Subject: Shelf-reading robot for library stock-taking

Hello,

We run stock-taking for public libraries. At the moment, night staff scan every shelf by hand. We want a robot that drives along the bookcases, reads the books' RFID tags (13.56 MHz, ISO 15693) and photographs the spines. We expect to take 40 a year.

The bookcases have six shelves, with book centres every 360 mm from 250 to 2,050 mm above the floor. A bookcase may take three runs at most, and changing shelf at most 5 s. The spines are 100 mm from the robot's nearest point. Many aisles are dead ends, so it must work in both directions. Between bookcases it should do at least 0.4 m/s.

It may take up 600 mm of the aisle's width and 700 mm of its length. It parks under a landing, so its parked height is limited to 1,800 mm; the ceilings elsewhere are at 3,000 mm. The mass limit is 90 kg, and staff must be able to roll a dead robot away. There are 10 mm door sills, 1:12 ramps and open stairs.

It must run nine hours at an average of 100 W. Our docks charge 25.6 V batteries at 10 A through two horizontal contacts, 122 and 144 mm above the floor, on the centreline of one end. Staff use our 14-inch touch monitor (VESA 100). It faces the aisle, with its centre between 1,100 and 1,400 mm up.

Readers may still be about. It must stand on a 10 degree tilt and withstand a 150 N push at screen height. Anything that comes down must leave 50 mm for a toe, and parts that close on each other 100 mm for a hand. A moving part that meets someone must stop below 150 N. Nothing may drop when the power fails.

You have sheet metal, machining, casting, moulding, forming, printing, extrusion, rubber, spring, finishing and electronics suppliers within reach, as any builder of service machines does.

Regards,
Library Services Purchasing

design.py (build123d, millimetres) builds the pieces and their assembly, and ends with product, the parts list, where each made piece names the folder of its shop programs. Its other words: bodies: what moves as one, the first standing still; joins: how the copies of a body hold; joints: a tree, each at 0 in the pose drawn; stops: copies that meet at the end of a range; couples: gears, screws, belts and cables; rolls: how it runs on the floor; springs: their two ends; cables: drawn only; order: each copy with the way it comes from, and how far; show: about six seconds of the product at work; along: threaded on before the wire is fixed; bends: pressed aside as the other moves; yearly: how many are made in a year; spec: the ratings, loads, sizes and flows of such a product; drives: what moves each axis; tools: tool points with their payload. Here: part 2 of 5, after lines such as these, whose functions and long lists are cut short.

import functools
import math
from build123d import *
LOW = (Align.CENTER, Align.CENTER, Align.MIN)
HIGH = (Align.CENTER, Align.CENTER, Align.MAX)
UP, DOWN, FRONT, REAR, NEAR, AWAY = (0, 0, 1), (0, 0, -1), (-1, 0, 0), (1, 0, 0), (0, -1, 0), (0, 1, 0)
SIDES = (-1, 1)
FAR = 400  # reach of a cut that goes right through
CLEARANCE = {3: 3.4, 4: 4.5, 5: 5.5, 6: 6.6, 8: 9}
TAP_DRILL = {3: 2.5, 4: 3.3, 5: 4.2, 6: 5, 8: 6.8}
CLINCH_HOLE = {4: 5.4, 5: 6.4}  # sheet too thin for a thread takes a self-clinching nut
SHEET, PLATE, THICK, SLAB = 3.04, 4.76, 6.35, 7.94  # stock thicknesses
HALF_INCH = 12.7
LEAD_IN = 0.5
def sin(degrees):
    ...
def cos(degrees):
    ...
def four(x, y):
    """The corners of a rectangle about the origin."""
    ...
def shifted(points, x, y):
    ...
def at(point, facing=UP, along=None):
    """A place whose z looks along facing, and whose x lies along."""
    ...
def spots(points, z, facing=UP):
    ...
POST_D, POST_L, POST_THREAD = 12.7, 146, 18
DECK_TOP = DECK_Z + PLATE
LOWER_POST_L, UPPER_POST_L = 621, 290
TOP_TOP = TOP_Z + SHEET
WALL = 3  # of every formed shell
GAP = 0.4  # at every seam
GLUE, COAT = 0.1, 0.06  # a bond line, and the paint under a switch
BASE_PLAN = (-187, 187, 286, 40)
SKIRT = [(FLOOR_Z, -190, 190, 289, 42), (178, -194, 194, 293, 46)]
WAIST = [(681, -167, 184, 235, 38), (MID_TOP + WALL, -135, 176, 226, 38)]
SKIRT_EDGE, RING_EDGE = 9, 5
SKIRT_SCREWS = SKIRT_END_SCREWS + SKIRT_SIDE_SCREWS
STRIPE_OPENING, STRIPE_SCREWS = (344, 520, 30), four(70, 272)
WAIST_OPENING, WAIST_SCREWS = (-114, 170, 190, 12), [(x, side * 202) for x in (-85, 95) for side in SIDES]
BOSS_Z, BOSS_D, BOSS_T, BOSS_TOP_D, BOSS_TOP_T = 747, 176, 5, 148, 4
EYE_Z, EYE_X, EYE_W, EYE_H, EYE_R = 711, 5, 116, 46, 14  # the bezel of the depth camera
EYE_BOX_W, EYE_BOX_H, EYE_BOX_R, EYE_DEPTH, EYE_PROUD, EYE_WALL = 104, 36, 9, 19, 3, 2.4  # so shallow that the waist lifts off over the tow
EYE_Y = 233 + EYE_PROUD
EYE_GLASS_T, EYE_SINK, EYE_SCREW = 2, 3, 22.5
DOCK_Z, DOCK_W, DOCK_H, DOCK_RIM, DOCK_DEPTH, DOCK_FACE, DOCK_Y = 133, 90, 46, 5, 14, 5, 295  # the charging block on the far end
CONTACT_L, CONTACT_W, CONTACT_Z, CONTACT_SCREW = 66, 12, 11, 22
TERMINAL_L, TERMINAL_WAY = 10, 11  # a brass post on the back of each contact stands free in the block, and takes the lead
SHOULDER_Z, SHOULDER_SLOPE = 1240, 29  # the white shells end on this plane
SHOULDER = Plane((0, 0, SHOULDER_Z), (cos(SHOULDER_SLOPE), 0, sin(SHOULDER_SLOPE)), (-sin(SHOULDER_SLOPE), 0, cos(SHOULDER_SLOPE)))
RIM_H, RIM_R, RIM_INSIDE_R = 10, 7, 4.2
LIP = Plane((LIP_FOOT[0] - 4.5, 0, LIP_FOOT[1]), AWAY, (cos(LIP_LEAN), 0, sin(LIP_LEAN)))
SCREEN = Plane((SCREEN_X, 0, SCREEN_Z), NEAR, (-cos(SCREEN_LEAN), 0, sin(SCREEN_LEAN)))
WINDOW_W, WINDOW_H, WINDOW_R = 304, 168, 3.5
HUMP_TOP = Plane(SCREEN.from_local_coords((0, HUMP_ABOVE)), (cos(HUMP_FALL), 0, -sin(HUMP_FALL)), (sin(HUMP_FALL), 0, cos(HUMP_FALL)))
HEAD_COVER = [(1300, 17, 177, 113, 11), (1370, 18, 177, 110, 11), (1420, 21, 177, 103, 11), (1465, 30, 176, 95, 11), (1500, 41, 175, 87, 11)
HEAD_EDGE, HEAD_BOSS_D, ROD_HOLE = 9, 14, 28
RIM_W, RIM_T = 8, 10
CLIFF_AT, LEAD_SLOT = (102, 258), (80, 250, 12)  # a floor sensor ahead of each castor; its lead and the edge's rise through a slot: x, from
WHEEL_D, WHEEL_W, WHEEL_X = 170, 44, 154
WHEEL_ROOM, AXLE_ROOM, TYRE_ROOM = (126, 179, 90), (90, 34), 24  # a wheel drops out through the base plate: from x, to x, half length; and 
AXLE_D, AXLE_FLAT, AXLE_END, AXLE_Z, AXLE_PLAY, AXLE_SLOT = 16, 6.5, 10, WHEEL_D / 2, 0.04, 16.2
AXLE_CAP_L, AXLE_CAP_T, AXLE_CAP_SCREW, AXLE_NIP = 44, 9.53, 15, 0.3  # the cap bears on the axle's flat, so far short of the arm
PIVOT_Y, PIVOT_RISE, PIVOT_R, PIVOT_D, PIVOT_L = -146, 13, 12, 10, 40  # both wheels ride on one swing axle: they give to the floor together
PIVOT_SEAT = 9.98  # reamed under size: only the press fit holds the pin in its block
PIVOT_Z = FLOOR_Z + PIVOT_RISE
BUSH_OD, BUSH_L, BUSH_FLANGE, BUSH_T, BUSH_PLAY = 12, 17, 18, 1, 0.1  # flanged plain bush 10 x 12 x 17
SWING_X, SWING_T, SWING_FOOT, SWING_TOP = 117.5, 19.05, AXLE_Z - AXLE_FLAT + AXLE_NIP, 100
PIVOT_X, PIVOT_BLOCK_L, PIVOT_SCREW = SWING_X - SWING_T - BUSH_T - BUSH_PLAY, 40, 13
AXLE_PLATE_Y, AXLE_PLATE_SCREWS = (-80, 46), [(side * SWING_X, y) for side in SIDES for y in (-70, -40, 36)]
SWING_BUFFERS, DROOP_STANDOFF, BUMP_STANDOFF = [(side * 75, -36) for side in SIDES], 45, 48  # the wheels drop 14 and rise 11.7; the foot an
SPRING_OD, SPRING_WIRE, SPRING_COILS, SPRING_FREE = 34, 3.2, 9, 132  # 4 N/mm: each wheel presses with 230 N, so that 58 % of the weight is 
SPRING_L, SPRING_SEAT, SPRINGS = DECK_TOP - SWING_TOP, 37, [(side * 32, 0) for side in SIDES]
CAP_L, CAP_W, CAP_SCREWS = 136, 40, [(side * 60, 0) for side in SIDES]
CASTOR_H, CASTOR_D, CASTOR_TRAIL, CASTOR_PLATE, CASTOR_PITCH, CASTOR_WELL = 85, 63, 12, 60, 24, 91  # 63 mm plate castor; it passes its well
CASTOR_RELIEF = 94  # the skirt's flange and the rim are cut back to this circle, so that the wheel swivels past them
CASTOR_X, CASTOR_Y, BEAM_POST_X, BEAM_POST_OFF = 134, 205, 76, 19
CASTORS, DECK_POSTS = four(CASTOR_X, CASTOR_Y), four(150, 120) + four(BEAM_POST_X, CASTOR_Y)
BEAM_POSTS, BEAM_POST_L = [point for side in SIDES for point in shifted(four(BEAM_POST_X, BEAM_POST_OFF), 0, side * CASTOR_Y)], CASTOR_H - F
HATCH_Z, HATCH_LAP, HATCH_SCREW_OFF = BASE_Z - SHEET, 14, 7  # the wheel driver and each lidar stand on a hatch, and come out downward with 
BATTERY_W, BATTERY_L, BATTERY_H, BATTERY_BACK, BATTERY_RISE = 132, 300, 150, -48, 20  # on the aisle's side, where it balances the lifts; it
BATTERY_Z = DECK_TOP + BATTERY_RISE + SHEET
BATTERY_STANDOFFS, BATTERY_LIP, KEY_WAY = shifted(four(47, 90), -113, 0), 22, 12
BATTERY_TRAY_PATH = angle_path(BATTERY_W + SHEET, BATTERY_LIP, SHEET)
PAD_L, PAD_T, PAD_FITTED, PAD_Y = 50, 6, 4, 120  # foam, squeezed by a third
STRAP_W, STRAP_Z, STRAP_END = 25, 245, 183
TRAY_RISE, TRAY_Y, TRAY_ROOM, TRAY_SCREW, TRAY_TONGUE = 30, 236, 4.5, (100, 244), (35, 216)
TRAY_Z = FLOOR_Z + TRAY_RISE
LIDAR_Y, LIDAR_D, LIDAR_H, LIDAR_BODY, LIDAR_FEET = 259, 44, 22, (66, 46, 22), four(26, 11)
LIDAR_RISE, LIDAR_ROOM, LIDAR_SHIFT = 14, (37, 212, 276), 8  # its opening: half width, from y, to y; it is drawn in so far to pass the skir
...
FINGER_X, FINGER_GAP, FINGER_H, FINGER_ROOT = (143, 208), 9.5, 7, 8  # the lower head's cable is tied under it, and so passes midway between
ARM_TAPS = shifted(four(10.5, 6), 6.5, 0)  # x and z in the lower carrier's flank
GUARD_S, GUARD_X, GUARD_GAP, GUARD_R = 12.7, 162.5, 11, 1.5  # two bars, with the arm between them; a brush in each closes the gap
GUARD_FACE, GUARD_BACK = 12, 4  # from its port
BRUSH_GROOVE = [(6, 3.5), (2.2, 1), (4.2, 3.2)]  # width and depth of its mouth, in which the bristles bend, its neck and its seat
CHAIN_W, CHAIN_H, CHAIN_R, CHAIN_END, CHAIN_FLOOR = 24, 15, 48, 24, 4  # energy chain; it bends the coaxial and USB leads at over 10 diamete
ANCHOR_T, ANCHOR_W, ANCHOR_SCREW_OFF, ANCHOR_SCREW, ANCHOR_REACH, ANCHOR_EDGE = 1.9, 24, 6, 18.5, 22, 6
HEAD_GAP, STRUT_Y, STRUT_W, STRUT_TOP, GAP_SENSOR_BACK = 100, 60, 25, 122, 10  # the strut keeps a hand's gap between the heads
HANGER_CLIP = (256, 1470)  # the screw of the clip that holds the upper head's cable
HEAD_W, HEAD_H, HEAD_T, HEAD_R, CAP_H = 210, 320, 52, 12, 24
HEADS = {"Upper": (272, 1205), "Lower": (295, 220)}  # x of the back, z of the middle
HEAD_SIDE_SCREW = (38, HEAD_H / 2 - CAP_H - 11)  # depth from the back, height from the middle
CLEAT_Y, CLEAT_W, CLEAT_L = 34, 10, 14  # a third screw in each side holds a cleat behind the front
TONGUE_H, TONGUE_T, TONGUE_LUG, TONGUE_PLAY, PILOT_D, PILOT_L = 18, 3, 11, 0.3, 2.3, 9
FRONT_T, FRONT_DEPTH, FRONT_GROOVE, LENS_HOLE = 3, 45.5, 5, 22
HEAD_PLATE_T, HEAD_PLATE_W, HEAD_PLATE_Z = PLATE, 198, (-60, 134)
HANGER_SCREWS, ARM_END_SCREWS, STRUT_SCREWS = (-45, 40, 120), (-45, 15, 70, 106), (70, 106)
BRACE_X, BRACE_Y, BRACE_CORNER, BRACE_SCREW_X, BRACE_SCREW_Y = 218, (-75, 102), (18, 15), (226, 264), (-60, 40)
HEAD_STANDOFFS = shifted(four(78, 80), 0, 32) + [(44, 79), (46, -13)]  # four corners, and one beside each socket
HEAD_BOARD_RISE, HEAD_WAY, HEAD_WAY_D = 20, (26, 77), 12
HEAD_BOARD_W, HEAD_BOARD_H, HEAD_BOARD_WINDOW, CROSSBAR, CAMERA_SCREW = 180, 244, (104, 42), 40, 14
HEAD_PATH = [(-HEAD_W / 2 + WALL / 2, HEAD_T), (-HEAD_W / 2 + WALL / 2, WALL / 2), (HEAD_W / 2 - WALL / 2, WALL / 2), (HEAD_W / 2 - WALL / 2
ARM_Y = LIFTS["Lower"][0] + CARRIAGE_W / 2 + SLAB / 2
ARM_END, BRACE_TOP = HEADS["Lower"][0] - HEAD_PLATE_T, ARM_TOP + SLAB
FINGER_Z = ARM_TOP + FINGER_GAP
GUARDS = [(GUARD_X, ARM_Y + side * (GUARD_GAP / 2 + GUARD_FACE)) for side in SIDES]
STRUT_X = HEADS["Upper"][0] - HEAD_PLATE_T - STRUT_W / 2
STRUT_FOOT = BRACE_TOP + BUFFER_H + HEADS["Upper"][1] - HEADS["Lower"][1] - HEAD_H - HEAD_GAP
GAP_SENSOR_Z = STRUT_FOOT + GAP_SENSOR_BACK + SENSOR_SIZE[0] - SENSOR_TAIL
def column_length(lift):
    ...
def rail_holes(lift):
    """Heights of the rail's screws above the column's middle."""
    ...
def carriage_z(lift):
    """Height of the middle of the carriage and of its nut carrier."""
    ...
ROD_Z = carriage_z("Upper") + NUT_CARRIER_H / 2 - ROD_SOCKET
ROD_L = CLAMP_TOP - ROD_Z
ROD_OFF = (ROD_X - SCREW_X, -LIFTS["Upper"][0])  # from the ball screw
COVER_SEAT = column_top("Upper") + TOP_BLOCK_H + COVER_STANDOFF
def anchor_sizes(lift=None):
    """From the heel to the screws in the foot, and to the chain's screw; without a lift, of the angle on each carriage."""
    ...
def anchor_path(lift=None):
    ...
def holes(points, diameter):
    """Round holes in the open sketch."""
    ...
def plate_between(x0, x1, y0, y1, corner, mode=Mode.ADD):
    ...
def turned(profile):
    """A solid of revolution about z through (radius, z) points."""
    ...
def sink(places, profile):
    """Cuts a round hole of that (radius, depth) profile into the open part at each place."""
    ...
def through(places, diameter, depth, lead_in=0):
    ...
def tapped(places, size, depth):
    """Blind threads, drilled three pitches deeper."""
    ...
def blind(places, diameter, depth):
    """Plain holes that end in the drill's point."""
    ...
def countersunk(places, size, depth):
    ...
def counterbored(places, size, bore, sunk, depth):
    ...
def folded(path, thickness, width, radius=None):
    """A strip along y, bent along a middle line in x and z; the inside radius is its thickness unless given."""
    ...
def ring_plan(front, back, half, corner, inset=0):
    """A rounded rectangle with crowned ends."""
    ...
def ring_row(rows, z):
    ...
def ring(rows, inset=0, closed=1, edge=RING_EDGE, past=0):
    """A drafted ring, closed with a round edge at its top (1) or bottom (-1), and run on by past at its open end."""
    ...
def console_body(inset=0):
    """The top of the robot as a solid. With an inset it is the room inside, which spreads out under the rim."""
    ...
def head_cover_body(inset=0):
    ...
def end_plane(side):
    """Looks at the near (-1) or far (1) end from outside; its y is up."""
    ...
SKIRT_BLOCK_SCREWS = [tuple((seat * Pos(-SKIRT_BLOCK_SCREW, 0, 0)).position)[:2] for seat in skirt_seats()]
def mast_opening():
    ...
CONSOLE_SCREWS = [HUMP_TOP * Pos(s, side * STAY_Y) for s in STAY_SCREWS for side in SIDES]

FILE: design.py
def make_console():
    with BuildPart() as console:
        add(console_body())
        add(console_body(WALL), mode=Mode.SUBTRACT)
        split(bisect_by=LIP)
        with BuildSketch(SCREEN):
            RectangleRounded(WINDOW_W, WINDOW_H, WINDOW_R)
        extrude(amount=WALL + 1, both=True, mode=Mode.SUBTRACT)
        with BuildSketch(Plane.XY.offset(SHOULDER_Z)):
            add(mast_opening())
        extrude(amount=FAR, mode=Mode.SUBTRACT)
        through(CONSOLE_SCREWS, CLEARANCE[4], WALL + 1)
    return console.part


def make_head_cover():
    top = HEAD_COVER[-1][0]
    with BuildPart() as cover:
        add(head_cover_body())
        add(head_cover_body(WALL), mode=Mode.SUBTRACT)
        split(bisect_by=HUMP_TOP.offset(2 * GAP))
        split(bisect_by=SHOULDER.offset(RIM_H + 2 * GAP))
        with Locations(*[(x, y, COVER_SEAT) for x, y in COVER_SCREWS]):
            Cylinder(HEAD_BOSS_D / 2, top - COVER_SEAT - 1, align=LOW)
        countersunk([(x, y, top) for x, y in COVER_SCREWS], 4, top - COVER_SEAT)
        through([(ROD_X, 0, top)], ROD_HOLE, WALL + 1)
    return cover.part


def make_boss():
    with BuildPart() as boss:
        Cylinder(BOSS_D / 2, BOSS_T, align=LOW)
        fillet(boss.edges().sort_by(Axis.Z)[-1], BOSS_T - 2)
        with Locations((0, 0, BOSS_T)):
            Cylinder(BOSS_TOP_D / 2, BOSS_TOP_T, align=LOW)
        fillet(boss.edges().sort_by(Axis.Z)[-1], BOSS_TOP_T - 1)
    return boss.part


def eye_place(side):
    """The front of a bezel."""
    return end_plane(side) * Pos(-side * EYE_X, EYE_Z, EYE_Y)


def camera_bezel(side):
    """A short sleeve for the window, with a flange that is glued on the waist; the camera stands behind it on the frame."""
    skin = eye_place(side).inverse() * ring(WAIST, -GLUE)
    with BuildPart() as bezel:
        with BuildSketch():
            RectangleRounded(EYE_W, EYE_H, EYE_R)
        extrude(amount=-12)
        chamfer(bezel.faces().sort_by(Axis.Z)[-1].edges(), 1)
        add(skin, mode=Mode.SUBTRACT)
        with BuildSketch():
            RectangleRounded(EYE_BOX_W, EYE_BOX_H, EYE_BOX_R)
        extrude(amount=-EYE_DEPTH)
        for inset, depth in ((EYE_WALL + 1, EYE_DEPTH), (EYE_WALL - 0.5, EYE_SINK + EYE_GLASS_T)):
            with BuildSketch():
                RectangleRounded(EYE_BOX_W - 2 * inset, EYE_BOX_H - 2 * inset, EYE_BOX_R - inset)
            extrude(amount=-depth, mode=Mode.SUBTRACT)
    return bezel.part


def make_near_bezel():
    return camera_bezel(-1)


def make_far_bezel():
    return camera_bezel(1)


def make_camera_window():
    with BuildPart() as window:
        with BuildSketch():
            RectangleRounded(EYE_BOX_W - 2 * EYE_WALL + 0.4, EYE_BOX_H - 2 * EYE_WALL + 0.4, EYE_BOX_R - EYE_WALL + 0.2)
        extrude(amount=EYE_GLASS_T)
    return window.part


DOCK = end_plane(1) * Pos(0, DOCK_Z, DOCK_Y)
CONTACT_SCREWS, TERMINALS = four(CONTACT_SCREW, CONTACT_Z), [(0, side * CONTACT_Z) for side in SIDES]


def make_charging_block():
    """Insulates the two charging contacts, which stand out furthest."""
    skin = DOCK.inverse() * ring(SKIRT, -GLUE, -1, SKIRT_EDGE)
    with BuildPart() as block:
        with BuildSketch():
            RectangleRounded(DOCK_W + 2 * DOCK_RIM, DOCK_H + 2 * DOCK_RIM, 6 + DOCK_RIM)
        extrude(amount=-DOCK_DEPTH + 2)
        chamfer(block.faces().sort_by(Axis.Z)[-1].edges(), 1)
        add(skin, mode=Mode.SUBTRACT)
        with BuildSketch():
            RectangleRounded(DOCK_W, DOCK_H, 6)
        extrude(amount=-DOCK_DEPTH)
        with BuildSketch(Plane.XY.offset(-DOCK_FACE)):
            RectangleRounded(DOCK_W - 2 * WALL, DOCK_H - 2 * WALL, 6 - WALL)
        extrude(amount=-DOCK_DEPTH, mode=Mode.SUBTRACT)
        through(CONTACT_SCREWS, CLEARANCE[4], DOCK_DEPTH)
        through(TERMINALS, TERMINAL_WAY, DOCK_DEPTH)
    return block.part


def make_charging_contact():
    """The current goes through the post in its middle, metal on metal; the two outer screws only hold it."""
    with BuildPart() as contact:
        with BuildSketch():
            SlotOverall(CONTACT_L, CONTACT_W)
            holes([(x, 0) for x in (-CONTACT_SCREW, 0, CONTACT_SCREW)], 4)
        extrude(amount=THICK)
    return contact.part


# ================================================================ drive base
def ears(length):
    """Where the two screws of a flanged unit lie."""
    return [(side * (length + EAR) / 2, 0) for side in SIDES]


def at_both_ends(points):
    return [(side * x, side * y) for side in SIDES for x, y in points]


FUSE_SCREWS, RESISTOR_SCREWS = shifted(ears(FUSE_SIZE[0]), *FUSE_AT), shifted(ears(RESISTOR_SIZE[0]), *RESISTOR_AT)
CONTACTOR_SCREWS = shifted(ears(CONTACTOR_SIZE[0]), *CONTACTOR_AT) + shifted(ears(SECOND_SIZE[0]), *SECOND_AT)
WHEEL_DRIVER_SCREWS = shifted(ears(WHEEL_DRIVER_SIZE[0]), 0, WHEEL_DRIVER_Y)
DRIVER_HATCH_SCREWS = shifted(four(WHEEL_DRIVER_ROOM[0] + HATCH_SCREW_OFF, WHEEL_DRIVER_ROOM[1] - HATCH_LAP), 0, WHEEL_DRIVER_Y)
LIDAR_HATCH_SCREWS = [(side * (LIDAR_ROOM[0] + HATCH_SCREW_OFF), sum(LIDAR_ROOM[1:]) / 2) for side in SIDES]
PIVOT_SCREWS = shifted(four(PIVOT_X, PIVOT_SCREW), 0, PIVOT_Y)
BRACKET_SCREWS = [(x - BRACKET_SCREW[0], y + side * BRACKET_SCREW[1]) for x, y, _ in (RELEASE_AT, ISOLATOR_AT) for side in SIDES]
BATTERY_TRAY = at((BATTERY_BACK + SHEET, 0, BATTERY_Z - SHEET), UP, FRONT)


def make_base_plate():
    """Wheels, castors, lidars and the wheel driver all pass through it."""
    (inner, outer, half), (slot_x, slot_y, slot_w) = WHEEL_ROOM, LEAD_SLOT
    with BuildPart() as plate:
        with BuildSketch():
            add(ring_plan(*BASE_PLAN))
            holes(CASTORS, CASTOR_WELL)
            for side in SIDES:
                plate_between(*sorted((side * inner, side * outer)), -half, half, 6, Mode.SUBTRACT)
                plate_between(*sorted((side * AXLE_ROOM[0], side * WHEEL_X)), -AXLE_ROOM[1], AXLE_ROOM[1], 6, Mode.SUBTRACT)
                plate_between(-LIDAR_ROOM[0], LIDAR_ROOM[0], *sorted(side * y for y in LIDAR_ROOM[1:]), 3, Mode.SUBTRACT)
            with Locations((0, WHEEL_DRIVER_Y)):
                RectangleRounded(*[2 * n for n in WHEEL_DRIVER_ROOM], 3, mode=Mode.SUBTRACT)
            with Locations(*four(slot_x, BASE_PLAN[2])):
                SlotOverall(2 * (BASE_PLAN[2] - slot_y), slot_w, rotation=90, mode=Mode.SUBTRACT)
            holes(DECK_POSTS + BEAM_POSTS + PIVOT_SCREWS, CLEARANCE[6])
            holes(SKIRT_SCREWS + four(*TRAY_SCREW) + four(*CLIFF_AT) + SWING_BUFFERS + DRIVER_HATCH_SCREWS + at_both_ends(LIDAR_HATCH_SCREWS), 4)
        extrude(amount=THICK)
    return plate.part


def make_bumper_rim():
    with BuildPart() as rim:
        with BuildSketch():
            add(ring_plan(*BASE_PLAN))
            add(ring_plan(*BASE_PLAN, RIM_W), mode=Mode.SUBTRACT)
            holes(CASTORS, CASTOR_RELIEF)
        extrude(amount=RIM_T)
    return rim.part


def round_post(length):
    with BuildPart() as post:
        Cylinder(POST_D / 2, length, align=LOW)
        chamfer(post.edges().filter_by(GeomType.CIRCLE), LEAD_IN)
        tapped([at((0, 0, length)), at((0, 0, 0), DOWN)], 6, POST_THREAD)
    return post.part


def make_post():
    """Carries the base deck."""
    return round_post(POST_L)


def make_beam_post():
    return round_post(BEAM_POST_L)


def make_castor_beam():
    """A castor is screwed under each end; two of the deck's posts pass through it."""
    with BuildPart() as beam:
        with BuildSketch():
            RectangleRounded(2 * CASTOR_X + CASTOR_PLATE + 2, CASTOR_PLATE + 2, 5)
            holes([(side * BEAM_POST_X, 0) for side in SIDES], POST_D + 1.3)
            holes(four(BEAM_POST_X, BEAM_POST_OFF), CLEARANCE[6])
            holes([point for side in SIDES for point in shifted(four(CASTOR_PITCH, CASTOR_PITCH), side * CASTOR_X, 0)], 6)
        extrude(amount=THICK)
    return beam.part


def make_pivot_block():
    """Flat in y and z of the product, about the pivot."""
    with BuildPart() as block:
        with BuildSketch():
            plate_between(-PIVOT_BLOCK_L / 2, PIVOT_BLOCK_L / 2, -PIVOT_RISE, PIVOT_R, 2)
            holes([(0, 0)], PIVOT_SEAT)
        extrude(amount=SWING_T / 2, both=True)
        tapped([at((side * PIVOT_SCREW, -PIVOT_RISE, 0), NEAR) for side in SIDES], 6, 12)
    return block.part


def make_swing_arm():
    """Flat in y and z of the product. The motor's axle goes into its slot from below."""
    (back, front), heel, sole = AXLE_PLATE_Y, PIVOT_Y - PIVOT_R, PIVOT_Z - PIVOT_R
    seat = AXLE_Z - (AXLE_SLOT - AXLE_D + AXLE_PLAY) / 2
    with BuildPart() as arm:
        with BuildSketch() as outline:
            Polygon((heel, sole), (PIVOT_Y + PIVOT_R / 2, sole), (-AXLE_ROOM[1], SWING_FOOT), (front, SWING_FOOT), (front, SWING_TOP), (back, SWING_TOP), (heel, PIVOT_Z + PIVOT_R * 0.75), align=None)
            fillet(outline.vertices(), 4)
            with Locations((0, seat - AXLE_SLOT / 2)):
                SlotCenterToCenter(AXLE_SLOT, AXLE_SLOT, rotation=90, mode=Mode.SUBTRACT)
            holes([(PIVOT_Y, PIVOT_Z)], BUSH_OD)
        extrude(amount=SWING_T / 2, both=True)
        tapped([at((y, SWING_TOP, 0), AWAY) for x, y in AXLE_PLATE_SCREWS if x > 0], 6, 14)
        tapped([at((side * AXLE_CAP_SCREW, SWING_FOOT, 0), NEAR) for side in SIDES], 6, 12)
    return arm.part


def make_axle_cap():
    """Lies in the axle's flat, and so takes the motor's torque and keeps the wheel from sliding out."""
    with BuildPart() as cap:
        with BuildSketch():
            RectangleRounded(SWING_T, AXLE_CAP_L, 3)
            holes([(0, side * AXLE_CAP_SCREW) for side in SIDES], CLEARANCE[6])
        extrude(amount=AXLE_CAP_T)
    return cap.part


def make_axle_plate():
    """Joins both swing arms, so that neither wheel can rise alone."""
    half = SWING_X + SWING_T / 2
    with BuildPart() as plate:
        with BuildSketch():
            plate_between(-half, half, *AXLE_PLATE_Y, 4)
            holes(SPRINGS, SPRING_SEAT)
            holes(AXLE_PLATE_SCREWS, CLEARANCE[6])
            holes(CAP_SCREWS, 5)
        extrude(amount=HALF_INCH)
    return plate.part


def make_spring_cap():
    """Closes the springs' seats: one under the axle plate, and one on the deck, whose long screws draw the springs down."""
    with BuildPart() as cap:
        with BuildSketch():
            RectangleRounded(CAP_L, CAP_W, 8)
            holes(CAP_SCREWS, CLEARANCE[5])
        extrude(amount=PLATE)
    return cap.part


def make_wheel_spring():
    with BuildPart() as spring:
        with BuildSketch():
            Circle(SPRING_OD / 2)
            Circle(SPRING_OD / 2 - SPRING_WIRE, mode=Mode.SUBTRACT)
        extrude(amount=SPRING_L)
    return spring.part


def make_driver_hatch():
    half, width = WHEEL_DRIVER_ROOM
    with BuildPart() as hatch:
        with BuildSketch():
            with Locations((0, WHEEL_DRIVER_Y)):
                RectangleRounded(2 * (half + HATCH_LAP), 2 * width + HATCH_LAP, 8)
            holes(DRIVER_HATCH_SCREWS, CLEARANCE[4])
            holes(WHEEL_DRIVER_SCREWS, 4)
        extrude(amount=SHEET)
    return hatch.part


def make_lidar_hatch():
    half, inner, outer = LIDAR_ROOM
    with BuildPart() as hatch:
        with BuildSketch():
            plate_between(-half - HATCH_LAP, half + HATCH_LAP, inner - HATCH_LAP / 2, outer, 5)
            holes(LIDAR_HATCH_SCREWS, CLEARANCE[4])
            holes(shifted(LIDAR_FEET, 0, LIDAR_Y), CLEARANCE[3])
        extrude(amount=SHEET)
    return hatch.part


def make_battery_tray():
    """The battery slides on it, back to its lip; a key reaches two of the deck's screws through it."""
    with BuildPart() as tray:
        add(folded(BATTERY_TRAY_PATH, SHEET, BATTERY_L - 10))
        countersunk([(BATTERY_BACK + SHEET - x, y, SHEET) for x, y in BATTERY_STANDOFFS], 4, SHEET)
        through([(BATTERY_BACK + SHEET - x, y, SHEET) for x, y in DECK_POSTS[:2]], KEY_WAY, SHEET)
    return tray.part


def make_battery_pad():
    with BuildPart() as pad:
        with BuildSketch():
            RectangleRounded(PAD_L, STRAP_W, 3)
        extrude(amount=PAD_T)
    return pad.part


def make_battery_strap():
    """Goes round the battery's front, from post to post."""
    with BuildPart() as strap:
        add(folded(STRAP_PATH, SHEET, STRAP_W))
        through([(side * FRONT_POST_Y, 0, SHEET) for side in SIDES], CLEARANCE[4], SHEET)
    return strap.part


def make_isolator_bracket():
    """A second one carries the brake release."""
    with BuildPart() as bracket:
        add(folded(BRACKET_PATH, SHEET, BRACKET_W))
        through([(BRACKET_SCREW[0], side * BRACKET_SCREW[1], SHEET) for side in SIDES], CLEARANCE[4], SHEET)
        through([at((SHEET, 0, ISOLATOR_AT[2] - DECK_TOP), REAR)], ISOLATOR_THREAD + 0.5, SHEET)
    return bracket.part

def make_lidar_tray():
    """The floor of the lidar's slot; the lidar's head looks through it."""
    with BuildPart() as tray:
        with BuildSketch():
            add(ring_plan(*ring_row(SKIRT, TRAY_Z), TRAY_ROOM + 2))
            with Locations((0, TRAY_Y + 2)):
                Rectangle(2 * FAR, FAR, align=(Align.CENTER, Align.MIN), mode=Mode.INTERSECT)
            offset(amount=2)
            plate_between(-TRAY_TONGUE[0], TRAY_TONGUE[0], TRAY_TONGUE[1], LIDAR_Y, 8)
            with Locations((0, LIDAR_Y - LIDAR_SHIFT / 2)):
                SlotCenterToCenter(LIDAR_SHIFT, LIDAR_D + 1.5, rotation=90, mode=Mode.SUBTRACT)
            holes([(side * TRAY_SCREW[0], TRAY_SCREW[1]) for side in SIDES], CLEARANCE[4])
        extrude(amount=SHEET)
    return tray.part


def make_base_deck():
    with BuildPart() as deck:
        with BuildSketch():
            add(ring_plan(*DECK_PLAN))
            holes(DECK_POSTS, CLEARANCE[6])
            holes(SKIRT_BLOCK_SCREWS, CLEARANCE[4])
            holes(LOWER_POSTS, CLEARANCE[8])
            holes(LIFT_STANDOFFS + CAP_SCREWS, 5)
            holes(STRIPE_SCREWS + FUSE_SCREWS + CONTACTOR_SCREWS + RESISTOR_SCREWS + BRACKET_SCREWS + BATTERY_STANDOFFS + SWING_BUFFERS, 4)
            holes(SPRINGS, SPRING_SEAT)
            with Locations(*[(side * WHEEL_X, 0) for side in SIDES]):
                RectangleRounded(WHEEL_W, 2 * TYRE_ROOM, 6, mode=Mode.SUBTRACT)
            holes(DECK_WAYS, DECK_WAY_D)
        extrude(amount=PLATE)
    return deck.part


# ================================================================ tower
def t_slot(face):
    """A slot 6 that opens at y = face."""
    half = [(SLOT_MOUTH / 2, face + 1), (SLOT_MOUTH / 2, face - SLOT_LIP), (SLOT_W / 2, face - SLOT_LIP), (SLOT_W / 2, face - SLOT_DEPTH + 2.4), (SLOT_W / 2 - 2.4, face - SLOT_DEPTH)]
    with BuildSketch() as slot:
        Polygon(*[(-x, y) for x, y in half], *half[::-1], align=None)
    return slot.sketch


def post_section():
    with BuildSketch() as section:
        RectangleRounded(PROFILE, PROFILE, PROFILE_R)
        with PolarLocations(0, 4):
            add(t_slot(PROFILE / 2), mode=Mode.SUBTRACT)
        with Locations(*four(10.5, 10.5)):
            RectangleRounded(5.4, 5.4, 1, mode=Mode.SUBTRACT)
        Circle(TAP_DRILL[8] / 2, mode=Mode.SUBTRACT)
    return section.sketch


def column_section():
    """Slots in its flanks, a thick pad with a lip for the rail at +x, and a port in each corner."""
    with BuildSketch() as section:
        RectangleRounded(PROFILE, COLUMN_W, PROFILE_R)
        with PolarLocations(0, 2):
            add(t_slot(COLUMN_W / 2), mode=Mode.SUBTRACT)
        half = COLUMN_W / 2 - SLOT_DEPTH - PROFILE_WALL - 0.6
        plate_between(PROFILE_WALL - PROFILE / 2, PROFILE / 2 - RAIL_PAD, -half, half, 2, Mode.SUBTRACT)
        with Locations((PROFILE / 2, -RAIL_W / 2)):
            Rectangle(*RAIL_LIP, align=(Align.MIN, Align.MAX))
        holes(COLUMN_PORTS + DOWEL_PORTS, TAP_DRILL[5])
    return section.sketch


def tower_post(length):
    with BuildPart() as post:
        with BuildSketch():
            add(post_section())
        extrude(amount=length)
        through([at((0, 0, length)), at((0, 0, 0), DOWN)], 8, POST_END_THREAD)
    return post.part


def make_lower_post():
    return tower_post(LOWER_POST_L)


def make_upper_post():
    return tower_post(UPPER_POST_L)


TIE_FEET = [(COLUMN_X, LIFTS[lift][0] + side * (COLUMN_W / 2 + TIE_FOOT_SCREW)) for lift, side in zip(LIFTS, SIDES)]
FAN_SCREWS = [point for side in SIDES for point in shifted(four(FAN_PITCH, FAN_PITCH), FAN_AT[0], side * FAN_AT[1])]
SPEAKER_SCREWS = [(SPEAKER_AT[0] + x, y) for x, y in four(SPEAKER_SCREW, SPEAKER_AT[1])]
STAND_FEET = [(STAND_KNEE.X + STAND_SCREW[0], side * STAND_SCREW[1]) for side in SIDES]
STAY_FOOT_SCREWS = [(x, side * STAY_Y) for x in STAY_FEET for side in SIDES]


def deck_outline(front, back, half, corner):
    """A deck with the bay of the lifts open to the back."""
    with BuildSketch() as outline:
        plate_between(front, back, -half, half, corner)
        (x0, y0, y1), (x1, y2), (x2, y3) = LIFT_WELL, ARM_WELL, CHAIN_WELL
        Polygon((FAR, y0), (FAR, y2), (x2, y2), (x2, y3), (x1, y3), (x1, y1), (x0, y1), (x0, y0), align=None, mode=Mode.SUBTRACT)
        fillet([v for v in outline.vertices() if v.X > x0 - 1 and y0 - 1 < v.Y < y3 + 1], 2)
    return outline.sketch


def make_mid_deck():
    with BuildPart() as deck:
        with BuildSketch():
            add(deck_outline(*MID_PLAN))
            holes(LOWER_POSTS + UPPER_POSTS, CLEARANCE[8])
            holes([(FAN_AT[0], side * FAN_AT[1]) for side in SIDES], FAN_BORE)
            plate_between(*CABLE_SLOT[:2], -CABLE_SLOT[2], CABLE_SLOT[2], 8, Mode.SUBTRACT)
            holes(WAIST_SCREWS + TIE_FEET + FAN_SCREWS, CLINCH_HOLE[4])
        extrude(amount=SHEET)
        countersunk([(x, y, SHEET) for x, y in SPEAKER_SCREWS], 4, SHEET)
    return deck.part


def make_top_deck():
    with BuildPart() as deck:
        with BuildSketch():
            add(deck_outline(*TOP_PLAN))
            holes(UPPER_POSTS, CLEARANCE[8])
            holes(STAND_FEET, CLEARANCE[5])
            holes(TIE_FEET + STAY_FOOT_SCREWS, CLINCH_HOLE[4])
        extrude(amount=SHEET)
    return deck.part


PANEL = Plane((PANEL_X, 0, 0), NEAR, FRONT)  # its x is the product's -y, its y is up
PANEL_SCREWS = [(y, z) for x, y in LOWER_POSTS if x == FRONT_POST_X for z in PANEL_SCREW_Z]
UNIT_SCREWS = [point for y, z, length, *_ in UNITS.values() for point in shifted(ears(length), -y, z)]
BOARD_SCREWS = shifted(BOARD_HOLES, -BOARD_AT[0], BOARD_AT[1])


def make_electronics_panel():
    """Under each unit is a slot through which its cables pass to the back."""
    with BuildPart() as panel:
        with BuildSketch():
            plate_between(-PANEL_W / 2, PANEL_W / 2, *PANEL_Z, 6)
            for y, z, length, width, *_ in [*UNITS.values(), (*BOARD_AT, BOARD_L - 14, BOARD_W)]:
                with Locations((-y, z - width / 2 - PANEL_SLOT_DROP)):
                    RectangleRounded(length, PANEL_SLOT_H, 4, mode=Mode.SUBTRACT)
            holes(PANEL_SCREWS, CLEARANCE[4])
            holes(UNIT_SCREWS, 4)
            holes(BOARD_SCREWS, 3)
        extrude(amount=-PLATE)
    return panel.part


def make_power_board():
    with BuildPart() as board:
        with BuildSketch():
            RectangleRounded(BOARD_L, BOARD_W, 3)
            holes(BOARD_HOLES, BOARD_HOLE)
            holes([(((BOARD_SOCKETS - 1) / 2 - k) * BOARD_SOCKET_PITCH, SOCKET_PEG - BOARD_W / 2) for k in PEGGED], 3)
        extrude(amount=BOARD_T)
    return board.part


def make_camera_arm():
    """Holds a depth camera out from a front post; its x is the product's."""
    with BuildPart() as arm:
        with BuildSketch():
            plate_between(FRONT_POST_X - PROFILE / 2, EYE_ARM_END, -EYE_ARM_H / 2, EYE_ARM_H / 2, 3)
            holes([(FRONT_POST_X, side * EYE_ARM_SCREW) for side in SIDES], CLEARANCE[4])
            holes([(EYE_X + side * EYE_SCREW, 0) for side in SIDES], CLEARANCE[3])
            holes([(EYE_X, 0)], EYE_PLUG_HOLE)
        extrude(amount=PLATE)
    return arm.part


def make_screen_stand():
    back = Pos(0, 0, -TOP_TOP) * MONITOR.location
    with BuildPart() as stand:
        add(folded(STAND_PATH, SHEET, STAND_W))
        through([back * Pos(x, y) for x, y in four(VESA, VESA)], CLEARANCE[4], SHEET + 1)
        through([back], STAND_WINDOW, SHEET + 1)
        through([(x, y, SHEET) for x, y in STAND_FEET], CLINCH_HOLE[5], SHEET)
    return stand.part


def make_console_stay():
    with BuildPart() as stay:
        add(folded(STAY_PATH, STAY_T, STAY_W))
        through([(x, 0, STAY_T) for x in STAY_FEET], CLEARANCE[4], STAY_T)
        through([Pos(0, 0, -TOP_TOP) * HUMP_TOP.location * Pos(s, 0, -WALL) for s in STAY_SCREWS], CLINCH_HOLE[4], STAY_T + 1)
    return stay.part


def make_column_tie():
    with BuildPart() as tie:
        add(folded(TIE_PATH, SHEET, TIE_W))
        through([at((TIE_FOOT_SCREW, 0, SHEET)), at((SHEET, 0, TIE_LEG_SCREW), REAR)], CLEARANCE[4], SHEET)
    return tie.part


def make_screen_gasket():
    with BuildPart() as gasket:
        with BuildSketch():
            RectangleRounded(*MONITOR_SIZE[:2], 3)
            RectangleRounded(WINDOW_W + 2, WINDOW_H + 2, WINDOW_R, mode=Mode.SUBTRACT)
        extrude(amount=GASKET_T)
    return gasket.part


# ================================================================ lifts
def make_lift_plate():
    """Both lifts stand on it, dowels and spigots in reamed holes; the motors slide in slots to take and tighten their belts."""
    slide = BELT_ADJUST[1] - BELT_ADJUST[0]
    with BuildPart() as plate:
        with BuildSketch():
            plate_between(*LIFT_PLAN, 8)
            plate_between(LIFT_EAR[0], LIFT_PLAN[1], 0, LIFT_EAR[1], 4)
            plate_between(*CHAIN_SLOT[:2], -CHAIN_SLOT[2], CHAIN_SLOT[2], 4, Mode.SUBTRACT)
            holes(LIFT_STANDOFFS, CLEARANCE[5])
            holes(GUARDS, CLEARANCE[4])
            for y, *_ in LIFTS.values():
                with Locations((MOTOR_X + sum(BELT_ADJUST) / 2, y)):
                    SlotCenterToCenter(slide, MOTOR_PILOT + 0.5, mode=Mode.SUBTRACT)
                    with Locations(*four(MOTOR_PITCH, MOTOR_PITCH)):
                        SlotCenterToCenter(slide, CLEARANCE[5], mode=Mode.SUBTRACT)
                holes(shifted(COLUMN_PORTS, COLUMN_X, y), CLEARANCE[5])
                holes(shifted(DOWEL_PORTS[:1], COLUMN_X, y), DOWEL_SEAT)
                holes(shifted(DOWEL_PORTS[1:], COLUMN_X, y), DIAMOND_SEAT)
                holes([(SCREW_X, y)], SPIGOT_D)
                holes([(CARRIAGE_X, y)], 4)
                holes(shifted(HOUSING_SCREWS, SCREW_X, y), 4.2)
        extrude(amount=PLATE)
    return plate.part


def make_nut_bar():
    """Takes two of a motor's screws under the lift plate, so that the belt is set from above."""
    with BuildPart() as bar:
        with BuildSketch():
            RectangleRounded(NUT_BAR_L, NUT_BAR_W, 3)
            holes([(side * MOTOR_PITCH, 0) for side in SIDES], 5)
        extrude(amount=PLATE)
    return bar.part


def column(lift):
    length = column_length(lift)
    with BuildPart() as profile:
        with BuildSketch():
            add(column_section())
        extrude(amount=length)
        through(spots(COLUMN_PORTS, 0, DOWN) + spots(COLUMN_PORTS + DOWEL_PORTS, length), 5, COLUMN_END_THREAD)
        through(spots(DOWEL_PORTS, 0, DOWN), DOWEL_D, DOWEL_HOLE_L)
        through([at((PROFILE / 2, 0, length / 2 + z), REAR) for z in rail_holes(lift)], 4, RAIL_PAD + 1)
    return profile.part


def make_upper_column():
    return column("Upper")


def make_lower_column():
    return column("Lower")


def make_bearing_housing():
    seat, floor, top = FIXED_BEARING[1] / 2, HOUSING_H - 2 * FIXED_BEARING[2], HOUSING_H - NIP
    spigot = (SPIGOT_D - SPIGOT_PLAY) / 2
    with BuildPart() as housing:
        with BuildSketch(Plane.XZ) as section:
            Polygon((HOUSING_BORE / 2, -SPIGOT_H), (spigot, -SPIGOT_H), (spigot, 0), (HOUSING_D / 2, 0), (HOUSING_D / 2, top), (seat, top), (seat, floor), (HOUSING_BORE / 2, floor), align=None)
            chamfer([v for v in section.vertices() if v.Y > top - 1 or (v.X > HOUSING_BORE / 2 + 1 and v.Y < -1) or v.X > HOUSING_D / 2 - 1], LEAD_IN)
        revolve(axis=Axis.Z)
        through([(x, y, top) for x, y in HOUSING_SCREWS], CLEARANCE[4], top)
    return housing.part


def make_bearing_cover():
    with BuildPart() as cover:
        with BuildSketch():
            Circle(HOUSING_D / 2)
            holes([(0, 0)], COVER_HOLE)
            holes(HOUSING_SCREWS, 4)
        extrude(amount=PLATE)
    return cover.part


BLOCK_SCREWS = [point for side in SIDES for point in shifted(four(BLOCK_PITCH, BLOCK_PITCH), 0, side * BLOCK_APART / 2)]
CARRIER_SCREWS = four(CARRIER_SCREW_Y, CARRIER_SCREW_Z)


def make_carriage_plate():
    with BuildPart() as plate:
        with BuildSketch():
            RectangleRounded(CARRIAGE_W, CARRIAGE_H, 3)
            holes(CARRIER_SCREWS, CLEARANCE[5])
        extrude(amount=SLAB)
        countersunk([(x, y, SLAB) for x, y in BLOCK_SCREWS], 4, SLAB)
    return plate.part


def make_carrier_shim():
    """Between carriage plate and carrier; it takes up what column, rail and plate stray in x."""
    with BuildPart() as shim:
        with BuildSketch():
            RectangleRounded(CARRIAGE_W, SHIM_H, 1)
            holes(CARRIER_SCREWS, CLEARANCE[5])
        extrude(amount=SHIM_T)
    return shim.part


def nut_carrier(reach_x, reach_y):
    """Sits on the ball nut's flange; the screw's axis is z, and its middle lies at z = 0."""
    with BuildPart() as carrier:
        with BuildSketch():
            plate_between(NUT_CARRIER_BACK, reach_x, -CARRIAGE_W / 2, reach_y, NUT_CARRIER_R - 2)
        extrude(amount=NUT_CARRIER_H / 2, both=True)
        through([(0, 0, NUT_CARRIER_H / 2)], NUT_SEAT, NUT_CARRIER_H, LEAD_IN)
        tapped([at((x, y, -NUT_CARRIER_H / 2), DOWN) for x, y in NUT_SCREWS], 5, 12)
        tapped([at((NUT_CARRIER_BACK, y, z), FRONT) for y, z in CARRIER_SCREWS], 5, 11)
    return carrier.part


ROD_SET_SCREWS = [Pos(*ROD_OFF, NUT_CARRIER_H / 2 - ROD_SOCKET + ROD_SCREW_Z) * at(Vector(way) * ROD_BOSS, way) for way in (REAR, AWAY)]


def make_upper_carrier():
    with BuildPart() as carrier:
        add(nut_carrier(ROD_OFF[0] + ROD_BOSS, ROD_OFF[1] + ROD_BOSS))
        seat = ROD_SEAT / 2
        sink([(*ROD_OFF, NUT_CARRIER_H / 2)], [(seat + LEAD_IN, 0), (seat, LEAD_IN), (seat, ROD_SOCKET), (ROD_BORE / 2, ROD_SOCKET), (ROD_BORE / 2, NUT_CARRIER_H)])
        through(ROD_SET_SCREWS, 6, ROD_BOSS - ROD_BORE / 2)
        tapped(spots([(ROD_OFF[0] - CHAIN_H / 2 - ANCHOR_SCREW, ROD_OFF[1] + side * ANCHOR_SCREW_OFF) for side in SIDES], -NUT_CARRIER_H / 2, DOWN), 4, 8)
    return carrier.part


def make_lower_carrier():
    with BuildPart() as carrier:
        add(nut_carrier(LOWER_CARRIER_END, CARRIAGE_W / 2))
        tapped([at((x, CARRIAGE_W / 2, z), AWAY) for x, z in ARM_TAPS], 4, 10)
    return carrier.part


TOP_BLOCK_FRONT = COLUMN_X - PORT_X - TOP_BLOCK_EDGE - SCREW_X


def top_block(outline):
    """Holds the floating bearing and the brake, and is screwed down where nut and rod have put it; the screw's axis is z."""
    with BuildPart() as block:
        with BuildSketch():
            add(outline)
        extrude(amount=TOP_BLOCK_H)
        seat = FLOATING_BEARING[1] / 2
        sink([at((0, 0, 0), DOWN)], [(seat + LEAD_IN, 0), (seat, LEAD_IN), (seat, BEARING_POCKET), (TOP_BLOCK_HOLE / 2, BEARING_POCKET), (TOP_BLOCK_HOLE / 2, TOP_BLOCK_H)])
        through(spots(shifted(COLUMN_PORTS + DOWEL_PORTS, COLUMN_X - SCREW_X, 0), TOP_BLOCK_H), TOP_BLOCK_FLOAT, TOP_BLOCK_H)
        tapped([(x, y, TOP_BLOCK_H) for x, y in BRAKE_SCREWS], 3, 9)
        tapped([at((CARRIAGE_X - SCREW_X, 0, 0), DOWN)], 4, 8)
    return block.part


def make_upper_top_block():
    with BuildSketch() as outline:
        plate_between(TOP_BLOCK_FRONT, ROD_OFF[0] + ROD_BOSS, -TOP_BLOCK_HALF, ROD_OFF[1] + ROD_BOSS, 8)
    with BuildPart() as block:
        add(top_block(outline.sketch))
        through([(*ROD_OFF, TOP_BLOCK_H)], ROD_BUSH_OD, TOP_BLOCK_H, LEAD_IN)
        tapped([(x - SCREW_X, y - LIFTS["Upper"][0], TOP_BLOCK_H) for x, y in COVER_SCREWS], 4, 10)
    return block.part


def make_lower_top_block():
    """Its ear holds the tops of the guard bars."""
    guards = shifted(GUARDS, -SCREW_X, -LIFTS["Lower"][0])
    back, far, ear = guards[1][0] + GUARD_S / 2, guards[1][1] + GUARD_S / 2, TOP_BLOCK_EAR
    with BuildSketch() as outline:
        Polygon((TOP_BLOCK_FRONT, -TOP_BLOCK_HALF), (back, -TOP_BLOCK_HALF), (back, far), (ear, far), (ear, TOP_BLOCK_HALF), (TOP_BLOCK_FRONT, TOP_BLOCK_HALF), align=None)
        root = outline.vertices().sort_by_distance((ear, TOP_BLOCK_HALF, 0))
        fillet(root[1:], 5)
        fillet(outline.vertices().sort_by_distance((ear, TOP_BLOCK_HALF, 0))[0], 12)
    with BuildPart() as block:
        add(top_block(outline.sketch))
        through(spots(guards, TOP_BLOCK_H), CLEARANCE[4], TOP_BLOCK_H)
    return block.part


def guard_section():
    """Its port lies at the origin, and its groove opens toward +y."""
    with BuildSketch() as section:
        plate_between(-GUARD_S / 2, GUARD_S / 2, -GUARD_BACK, GUARD_FACE, GUARD_R)
        top = GUARD_FACE
        for width, depth in BRUSH_GROOVE:
            with Locations((0, top)):
                Rectangle(width, depth, align=(Align.CENTER, Align.MAX), mode=Mode.SUBTRACT)
            top -= depth
        fillet([v for v in section.vertices() if v.Y > GUARD_FACE - 0.1 and abs(v.X) < GUARD_S / 2 - GUARD_R - 0.1], 1)
        holes([(0, 0)], TAP_DRILL[4])
    return section.sketch


def make_guard_bar():
    """Two stand behind the slot in the back. They are fixed to the lift, and so keep their gap to its arm."""
    length = column_length("Lower")
    with BuildPart() as bar:
        with BuildSketch():
            add(guard_section())
        extrude(amount=length)
        through([at((0, 0, length)), at((0, 0, 0), DOWN)], 4, COLUMN_END_THREAD)
    return bar.part


def chain_anchor(lift=None):
    screws, reach = anchor_sizes(lift)
    with BuildPart() as anchor:
        add(folded(anchor_path(lift), ANCHOR_T, ANCHOR_W))
        through([(screws, side * ANCHOR_SCREW_OFF, ANCHOR_T) for side in SIDES] + [at((ANCHOR_T, 0, reach), REAR)], CLEARANCE[4], ANCHOR_T)
    return anchor.part


def make_carriage_anchor():
    return chain_anchor()


def make_upper_anchor():
    return chain_anchor("Upper")


def make_lower_anchor():
    return chain_anchor("Lower")


def make_mast_rod():
    """The head's cable runs up inside and leaves under the clamp."""
    with BuildPart() as rod:
        with BuildSketch():
            Circle(ROD_D / 2)
            Circle(ROD_D / 2 - ROD_WALL, mode=Mode.SUBTRACT)
        extrude(amount=ROD_L)
        way = Vector(cos(ROD_WAY_TURN), sin(ROD_WAY_TURN), 0)
        through([at(way * ROD_D / 2 + Vector(0, 0, ROD_WAY_Z - ROD_Z), way)], ROD_WAY_D, ROD_D / 2)
        through([at((ROD_D / 2, 0, ROD_SCREW_Z), REAR)], ROD_KEY_HOLE, ROD_D / 2)
    return rod.part


def clamp_half(depth):
    """Half of the split clamp, on the +x side of the rod."""
    with BuildPart() as half:
        with BuildSketch() as outline:
            with Locations((CLAMP_SPLIT, 0)):
                Rectangle(depth - CLAMP_SPLIT, CLAMP_W, align=(Align.MIN, Align.CENTER))
            fillet(outline.vertices().group_by(Axis.X)[-1], 2)
            Circle(ROD_D / 2, mode=Mode.SUBTRACT)
        extrude(amount=CLAMP_H / 2, both=True)
    return half.part


def make_clamp_cap():
    with BuildPart() as cap:
        add(clamp_half(CLAMP_CAP))
        counterbored([at((CLAMP_CAP, y, z), REAR) for y, z in CLAMP_SCREWS], 5, 9.5, CLAMP_SINK, CLAMP_CAP)
    return cap.part


HANGER_SINK = 19  # from the rod's axis to under the heads of the hanger's screws


def make_clamp_seat():
    with BuildPart() as seat:
        add(clamp_half(CLAMP_SEAT))
        tapped([at((CLAMP_SPLIT, y, z), FRONT) for y, z in CLAMP_SCREWS], 5, 14)
        counterbored([at((0, 0, side * HANGER_SCREW_Z), FRONT) for side in SIDES], 4, 8, HANGER_SINK, CLAMP_SEAT)
        through([at((0, 0, -HANGER_DOWEL_Z), FRONT)], HANGER_DOWEL_D, CLAMP_SEAT)
        through([at((0, 0, HANGER_DOWEL_Z), FRONT)], HANGER_DOWEL_D - DIAMOND_STEP, CLAMP_SEAT)
    return seat.part


def make_hanger():
    """The black hook from the rod's top down to the upper head; flat in x and z of the product, its thickness along y."""
    start, end, middle = ROD_X + CLAMP_SEAT, HEADS["Upper"][0] - HEAD_PLATE_T, HEADS["Upper"][1]
    leg, foot = end - HANGER_LEG, middle + HEAD_PLATE_Z[0]
    with BuildPart() as hanger:
        with BuildSketch() as outline:
            Polygon((start, CLAMP_TOP), (start, HANGER_HOOK), (leg - HANGER_CORNER[0], HANGER_HOOK), (leg, HANGER_HOOK - HANGER_CORNER[1]), (leg, foot), (end, foot), (end, CLAMP_TOP), align=None)
            fillet(outline.vertices(), 2)
            holes([HANGER_CLIP], 4)
        extrude(amount=HANGER_T / 2, both=True)
        tapped([at((start, CLAMP_TOP - CLAMP_H / 2 + side * HANGER_SCREW_Z, 0), FRONT) for side in SIDES], 4, 14)
        blind([at((start, CLAMP_TOP - CLAMP_H / 2 + side * HANGER_DOWEL_Z, 0), FRONT) for side in SIDES], HANGER_DOWEL_D, HANGER_DOWEL_HOLE)
        tapped([at((end, middle + z, 0), REAR) for z in HANGER_SCREWS], 4, 14)
    return hanger.part


def make_lower_arm():
    """From the lower carrier between the guard bars and through the slot in the back, to the whole height of the head's plate; flat like the hanger."""
    start, foot, heel = SCREW_X + ARM_START, ARM_TOP - ARM_H, ARM_TOP - ARM_DEPTH
    (tip, crook), crest = FINGER_X, FINGER_Z + FINGER_H
    taps = shifted(ARM_TAPS, SCREW_X, carriage_z("Lower"))
    with BuildPart() as arm:
        with BuildSketch() as outline:
            Polygon(
                (start, foot), (ARM_FLARE, foot), (ARM_END - ARM_HEEL, heel), (ARM_END, heel), (ARM_END, ARM_TOP), (crook + FINGER_ROOT, ARM_TOP), (crook + FINGER_ROOT, crest),
                (tip, crest), (tip, FINGER_Z), (crook, FINGER_Z), (crook, ARM_TOP), (start + ARM_NOSE[0], ARM_TOP), (start, ARM_TOP - ARM_NOSE[1]), align=None,
            )
            fillet(outline.vertices(), 2)
            holes(taps[2:], CLEARANCE[4])
        extrude(amount=SLAB / 2, both=True)
        countersunk(spots(taps[:2], -SLAB / 2, DOWN), 4, SLAB)
        tapped([at((ARM_END, HEADS["Lower"][1] + z, 0), REAR) for z in ARM_END_SCREWS], 4, 14)
        tapped([at((x, ARM_TOP, 0), AWAY) for x in BRACE_SCREW_X], 4, 10)
    return arm.part


def make_head_brace():
    """Lies on the arm and backs the top of the lower head's plate; the stop strut's sensor and buffer land on it."""
    near, far = BRACE_Y
    with BuildPart() as brace:
        with BuildSketch() as outline:
            Polygon((BRACE_X, far), (BRACE_X, BRACE_CORNER[1]), (ARM_END - BRACE_CORNER[0], near), (ARM_END, near), (ARM_END, far), align=None)
            fillet(outline.vertices(), 3)
        extrude(amount=SLAB)
        countersunk([(x, ARM_Y, SLAB) for x in BRACE_SCREW_X], 4, SLAB)
        tapped([at((ARM_END, y, SLAB / 2), REAR) for y in BRACE_SCREW_Y], 4, 14)
    return brace.part

def make_stop_strut():
    """Hangs behind the upper head. Its sensor stops the lifts as the lower head's brace comes near, and its buffer meets the brace before the heads can meet."""
    front, back, middle = STRUT_X - STRUT_W / 2, STRUT_X + STRUT_W / 2, HEADS["Upper"][1]
    with BuildPart() as strut:
        with BuildSketch():
            plate_between(front, back, STRUT_FOOT, middle + STRUT_TOP, 2)
        extrude(amount=SLAB / 2, both=True)
        tapped([at((back, middle + z, 0), REAR) for z in STRUT_SCREWS], 4, 14)
        tapped([at((STRUT_X, STRUT_FOOT, 0), NEAR), at((front, GAP_SENSOR_Z, 0), FRONT)], 4, 8)
    return strut.part


# ================================================================ scanning heads: x across, y up, z toward the shelf from the housing's back
HEAD_SCREWS = {
    "Upper": [(0, y) for y in HANGER_SCREWS],
    "Strut": [(STRUT_Y, y) for y in STRUT_SCREWS],
    "Lower": [(ARM_Y, y) for y in ARM_END_SCREWS] + [(x, BRACE_TOP - SLAB / 2 - HEADS["Lower"][1]) for x in BRACE_SCREW_Y],
}


def make_head_plate():
    """Has the holes for hanger and strut, and for arm and brace."""
    with BuildPart() as plate:
        with BuildSketch():
            plate_between(-HEAD_PLATE_W / 2, HEAD_PLATE_W / 2, *HEAD_PLATE_Z, 5)
            holes(HEAD_STANDOFFS, 3)
            holes([HEAD_WAY], HEAD_WAY_D)
        extrude(amount=-HEAD_PLATE_T)
        countersunk([point for points in HEAD_SCREWS.values() for point in points], 4, HEAD_PLATE_T)
    return plate.part


HEAD_SIDE_SCREWS = [at((x, y, HEAD_SIDE_SCREW[0]), (x, 0, 0)) for x, y in four(HEAD_W / 2, HEAD_SIDE_SCREW[1])]
CLEAT_SCREWS = [at((side * HEAD_W / 2, CLEAT_Y, HEAD_SIDE_SCREW[0]), (side, 0, 0), UP) for side in SIDES]


def make_head_housing():
    with BuildPart() as housing:
        add(folded(HEAD_PATH, WALL, HEAD_H - 2 * CAP_H - GAP, HEAD_R - WALL))
        through([(x, y, WALL) for x, y in HEAD_STANDOFFS], CLEARANCE[3], WALL)
        through([(*HEAD_WAY, WALL)], HEAD_WAY_D, WALL)
        through(HEAD_SIDE_SCREWS + CLEAT_SCREWS, CLEARANCE[3], WALL)
    return housing.part


def head_outline(inset, depth):
    with BuildSketch() as outline:
        with Locations((0, inset)):
            Rectangle(HEAD_W - 2 * inset, depth - inset, align=(Align.CENTER, Align.MIN))
        fillet(outline.vertices().group_by(Axis.Y)[0], max(HEAD_R - inset, 2))
    return outline.sketch


def make_head_cap():
    """Closes either end of the housing; its outside lies on z = 0, its y is the head's depth. A groove takes the front."""
    inside, tongue = WALL + TONGUE_PLAY / 2, FRONT_DEPTH - TONGUE_PLAY
    screw = HEAD_H / 2 - HEAD_SIDE_SCREW[1]
    with BuildPart() as cap:
        with BuildSketch():
            add(head_outline(0, HEAD_T))
        extrude(amount=CAP_H)
        chamfer(cap.faces().sort_by(Axis.Z)[0].edges(), 1.5)
        with BuildSketch(Plane.XY.offset(CAP_H)):
            add(head_outline(inside, tongue))
        extrude(amount=TONGUE_H)
        with BuildSketch(Plane.XY.offset(WALL)):
            add(head_outline(inside + TONGUE_T, tongue - TONGUE_T))
            with Locations(*[(side * HEAD_W / 2, HEAD_SIDE_SCREW[0]) for side in SIDES]):
                Rectangle(2 * (inside + TONGUE_LUG), 12, mode=Mode.SUBTRACT)
        extrude(amount=HEAD_H, mode=Mode.SUBTRACT)
        with Locations((0, HEAD_T / 2 + WALL, CAP_H)):  # room for the board
            Box(HEAD_BOARD_W + 2, HEAD_T - 2 * WALL - 2 * TONGUE_T, TONGUE_H, align=LOW, mode=Mode.SUBTRACT)
        with Locations((0, FRONT_DEPTH + FRONT_T / 2, CAP_H - FRONT_GROOVE)):
            Box(HEAD_W - 2 * WALL, FRONT_T + 2 * TONGUE_PLAY, HEAD_H, align=LOW, mode=Mode.SUBTRACT)
        through([at((side * (HEAD_W / 2 - inside), HEAD_SIDE_SCREW[0], screw), (side, 0, 0)) for side in SIDES], PILOT_D, PILOT_L)
    return cap.part


def make_head_cleat():
    """Backs the middle of the front; its screw comes down z."""
    with BuildPart() as cleat:
        with BuildSketch():
            RectangleRounded(2 * (FRONT_DEPTH - TONGUE_PLAY - HEAD_SIDE_SCREW[0]), CLEAT_L, 2)
            holes([(0, 0)], PILOT_D)
        extrude(amount=-CLEAT_W)
    return cleat.part


def make_head_front():
    with BuildPart() as front:
        with BuildSketch():
            RectangleRounded(HEAD_W - 2 * WALL - 2 * TONGUE_PLAY, HEAD_H - 2 * (CAP_H - FRONT_GROOVE + TONGUE_PLAY), 1)
            holes([(0, 0)], LENS_HOLE)
        extrude(amount=FRONT_T)
    return front.part


def make_antenna_board():
    """A loop antenna and lamps on a hollow frame, with a crossbar for the camera."""
    with BuildPart() as board:
        with BuildSketch():
            RectangleRounded(HEAD_BOARD_W, HEAD_BOARD_H, 3)
            with Locations(*[(0, side * (CROSSBAR + HEAD_BOARD_WINDOW[1]) / 2) for side in SIDES]):
                RectangleRounded(*HEAD_BOARD_WINDOW, 3, mode=Mode.SUBTRACT)
            holes(HEAD_STANDOFFS + [(side * CAMERA_SCREW, 0) for side in SIDES], BOARD_HOLE)
        extrude(amount=BOARD_T)
    return board.part


# ================================================================ bought parts
# Each is drawn as its fixed and its moving part, without balls, windings or ball tracks
SCREW_HEADS = {  # diameter, height, key
    "ISO4762": {3: (5.5, 3, 2.5), 4: (7, 4, 3), 5: (8.5, 5, 4)},
    "ISO7380": {3: (5.7, 1.65, 2), 4: (7.6, 2.2, 2.5), 5: (9.5, 2.75, 3), 6: (10.5, 3.3, 4), 8: (14, 4.4, 5)},
    "ISO10642": {4: (8.96, 2.48, 2.5), 5: (11.2, 3.1, 3)},
    "ISO4026": {4: (4, 0, 2), 6: (6, 0, 3)},
    "ISO4017": {5: (8, 3.5, 8)},
    "TAPPING": {2.9: (5.5, 2.4, 2)},
}
STANDOFF_SIZES = {3: (5.5, 6), 4: (7, 8), 5: (8, 8)}  # across flats, length of the stud
SPACER_SIZE = (8, 6)  # of those on the posts, which span a slot
LOCK_NUT_SIZES = {12: (18, 10.8, 14.4)}  # across flats, height of the hexagon, and with the nylon ring
CLINCH_BODY, CLINCH_H, CLINCH_SHANK = {4: 7.9, 5: 8.7}, 2, 0.9
WAVE_WASHER = (4.3, 9, 0.5)


def stepped(z, *steps):
    """A round bar along z from that height upward, in (diameter, length) steps."""
    profile = [(0, z)]
    for diameter, length in steps:
        profile += [(diameter / 2, z), (diameter / 2, z + length)]
        z += length
    return turned([*profile, (0, z)])


def sleeve(bore, outside, length):
    with BuildPart() as part:
        Cylinder(outside / 2, length, align=LOW)
        Hole(bore / 2)
    return part.part


def hex_nut(thread, flats, height):
    with BuildPart() as nut:
        with BuildSketch():
            RegularPolygon(flats / 2, 6, major_radius=False)
            Circle(thread / 2, mode=Mode.SUBTRACT)
        extrude(amount=height)
    return nut.part


def make_lock_nut(thread):
    flats, hexagon, height = LOCK_NUT_SIZES[thread]
    with BuildPart() as nut:
        add(hex_nut(thread, flats, hexagon))
        with Locations((0, 0, hexagon)):
            Cone(0.47 * flats, 0.4 * flats, height - hexagon, align=LOW)
        Hole(thread / 2)
    return nut.part


def make_clinch_nut(thread):
    with BuildPart() as nut:
        add(stepped(-CLINCH_SHANK, (CLINCH_HOLE[thread], CLINCH_SHANK), (CLINCH_BODY[thread], CLINCH_H)))
        Hole(thread / 2)
    return nut.part


@functools.cache
def make_screw(name):
    standard, size = name.split()
    d, length = [float(n) for n in size.lstrip("M").split("x")]
    head, height, key = SCREW_HEADS[standard][d]
    r, top = head / 2, 0 if standard == "ISO10642" else height
    crown = {
        "ISO4762": [(d / 2, 0), (r, 0), (r, 0.9 * height), (0.9 * r, height)],
        "ISO7380": [(d / 2, 0), (r, 0), (r, 0.15 * height), (0.85 * r, 0.55 * height), (0.42 * r, height)],
        "ISO10642": [(d / 2, -height), (r, 0)],
        "ISO4026": [(r, 0)],
        "ISO4017": [(d / 2, height)],
        "TAPPING": [(d / 2, 0), (r, 0), (r, 0.55 * height), (0.65 * r, height)],
    }[standard]
    with BuildPart() as screw:
        add(turned([(0, -length), (0.4 * d, -length), (d / 2, 0.1 * d - length), *crown, (0, top)]))
        with BuildSketch(Plane.XY.offset(top)):
            RegularPolygon(key / 2, 6, major_radius=False)
        if standard == "ISO4017":
            extrude(amount=-height)
        else:
            extrude(amount=-0.6 * key, mode=Mode.SUBTRACT)
    return screw.part


def make_standoff(size, length, shape=None):
    flats, stud = shape or STANDOFF_SIZES[size]
    with BuildPart() as standoff:
        with BuildSketch():
            RegularPolygon(flats / 2, 6, major_radius=False)
        extrude(amount=length)
        Cylinder(size / 2, stud, align=HIGH)
        through([(0, 0, length)], size, stud)
    return standoff.part
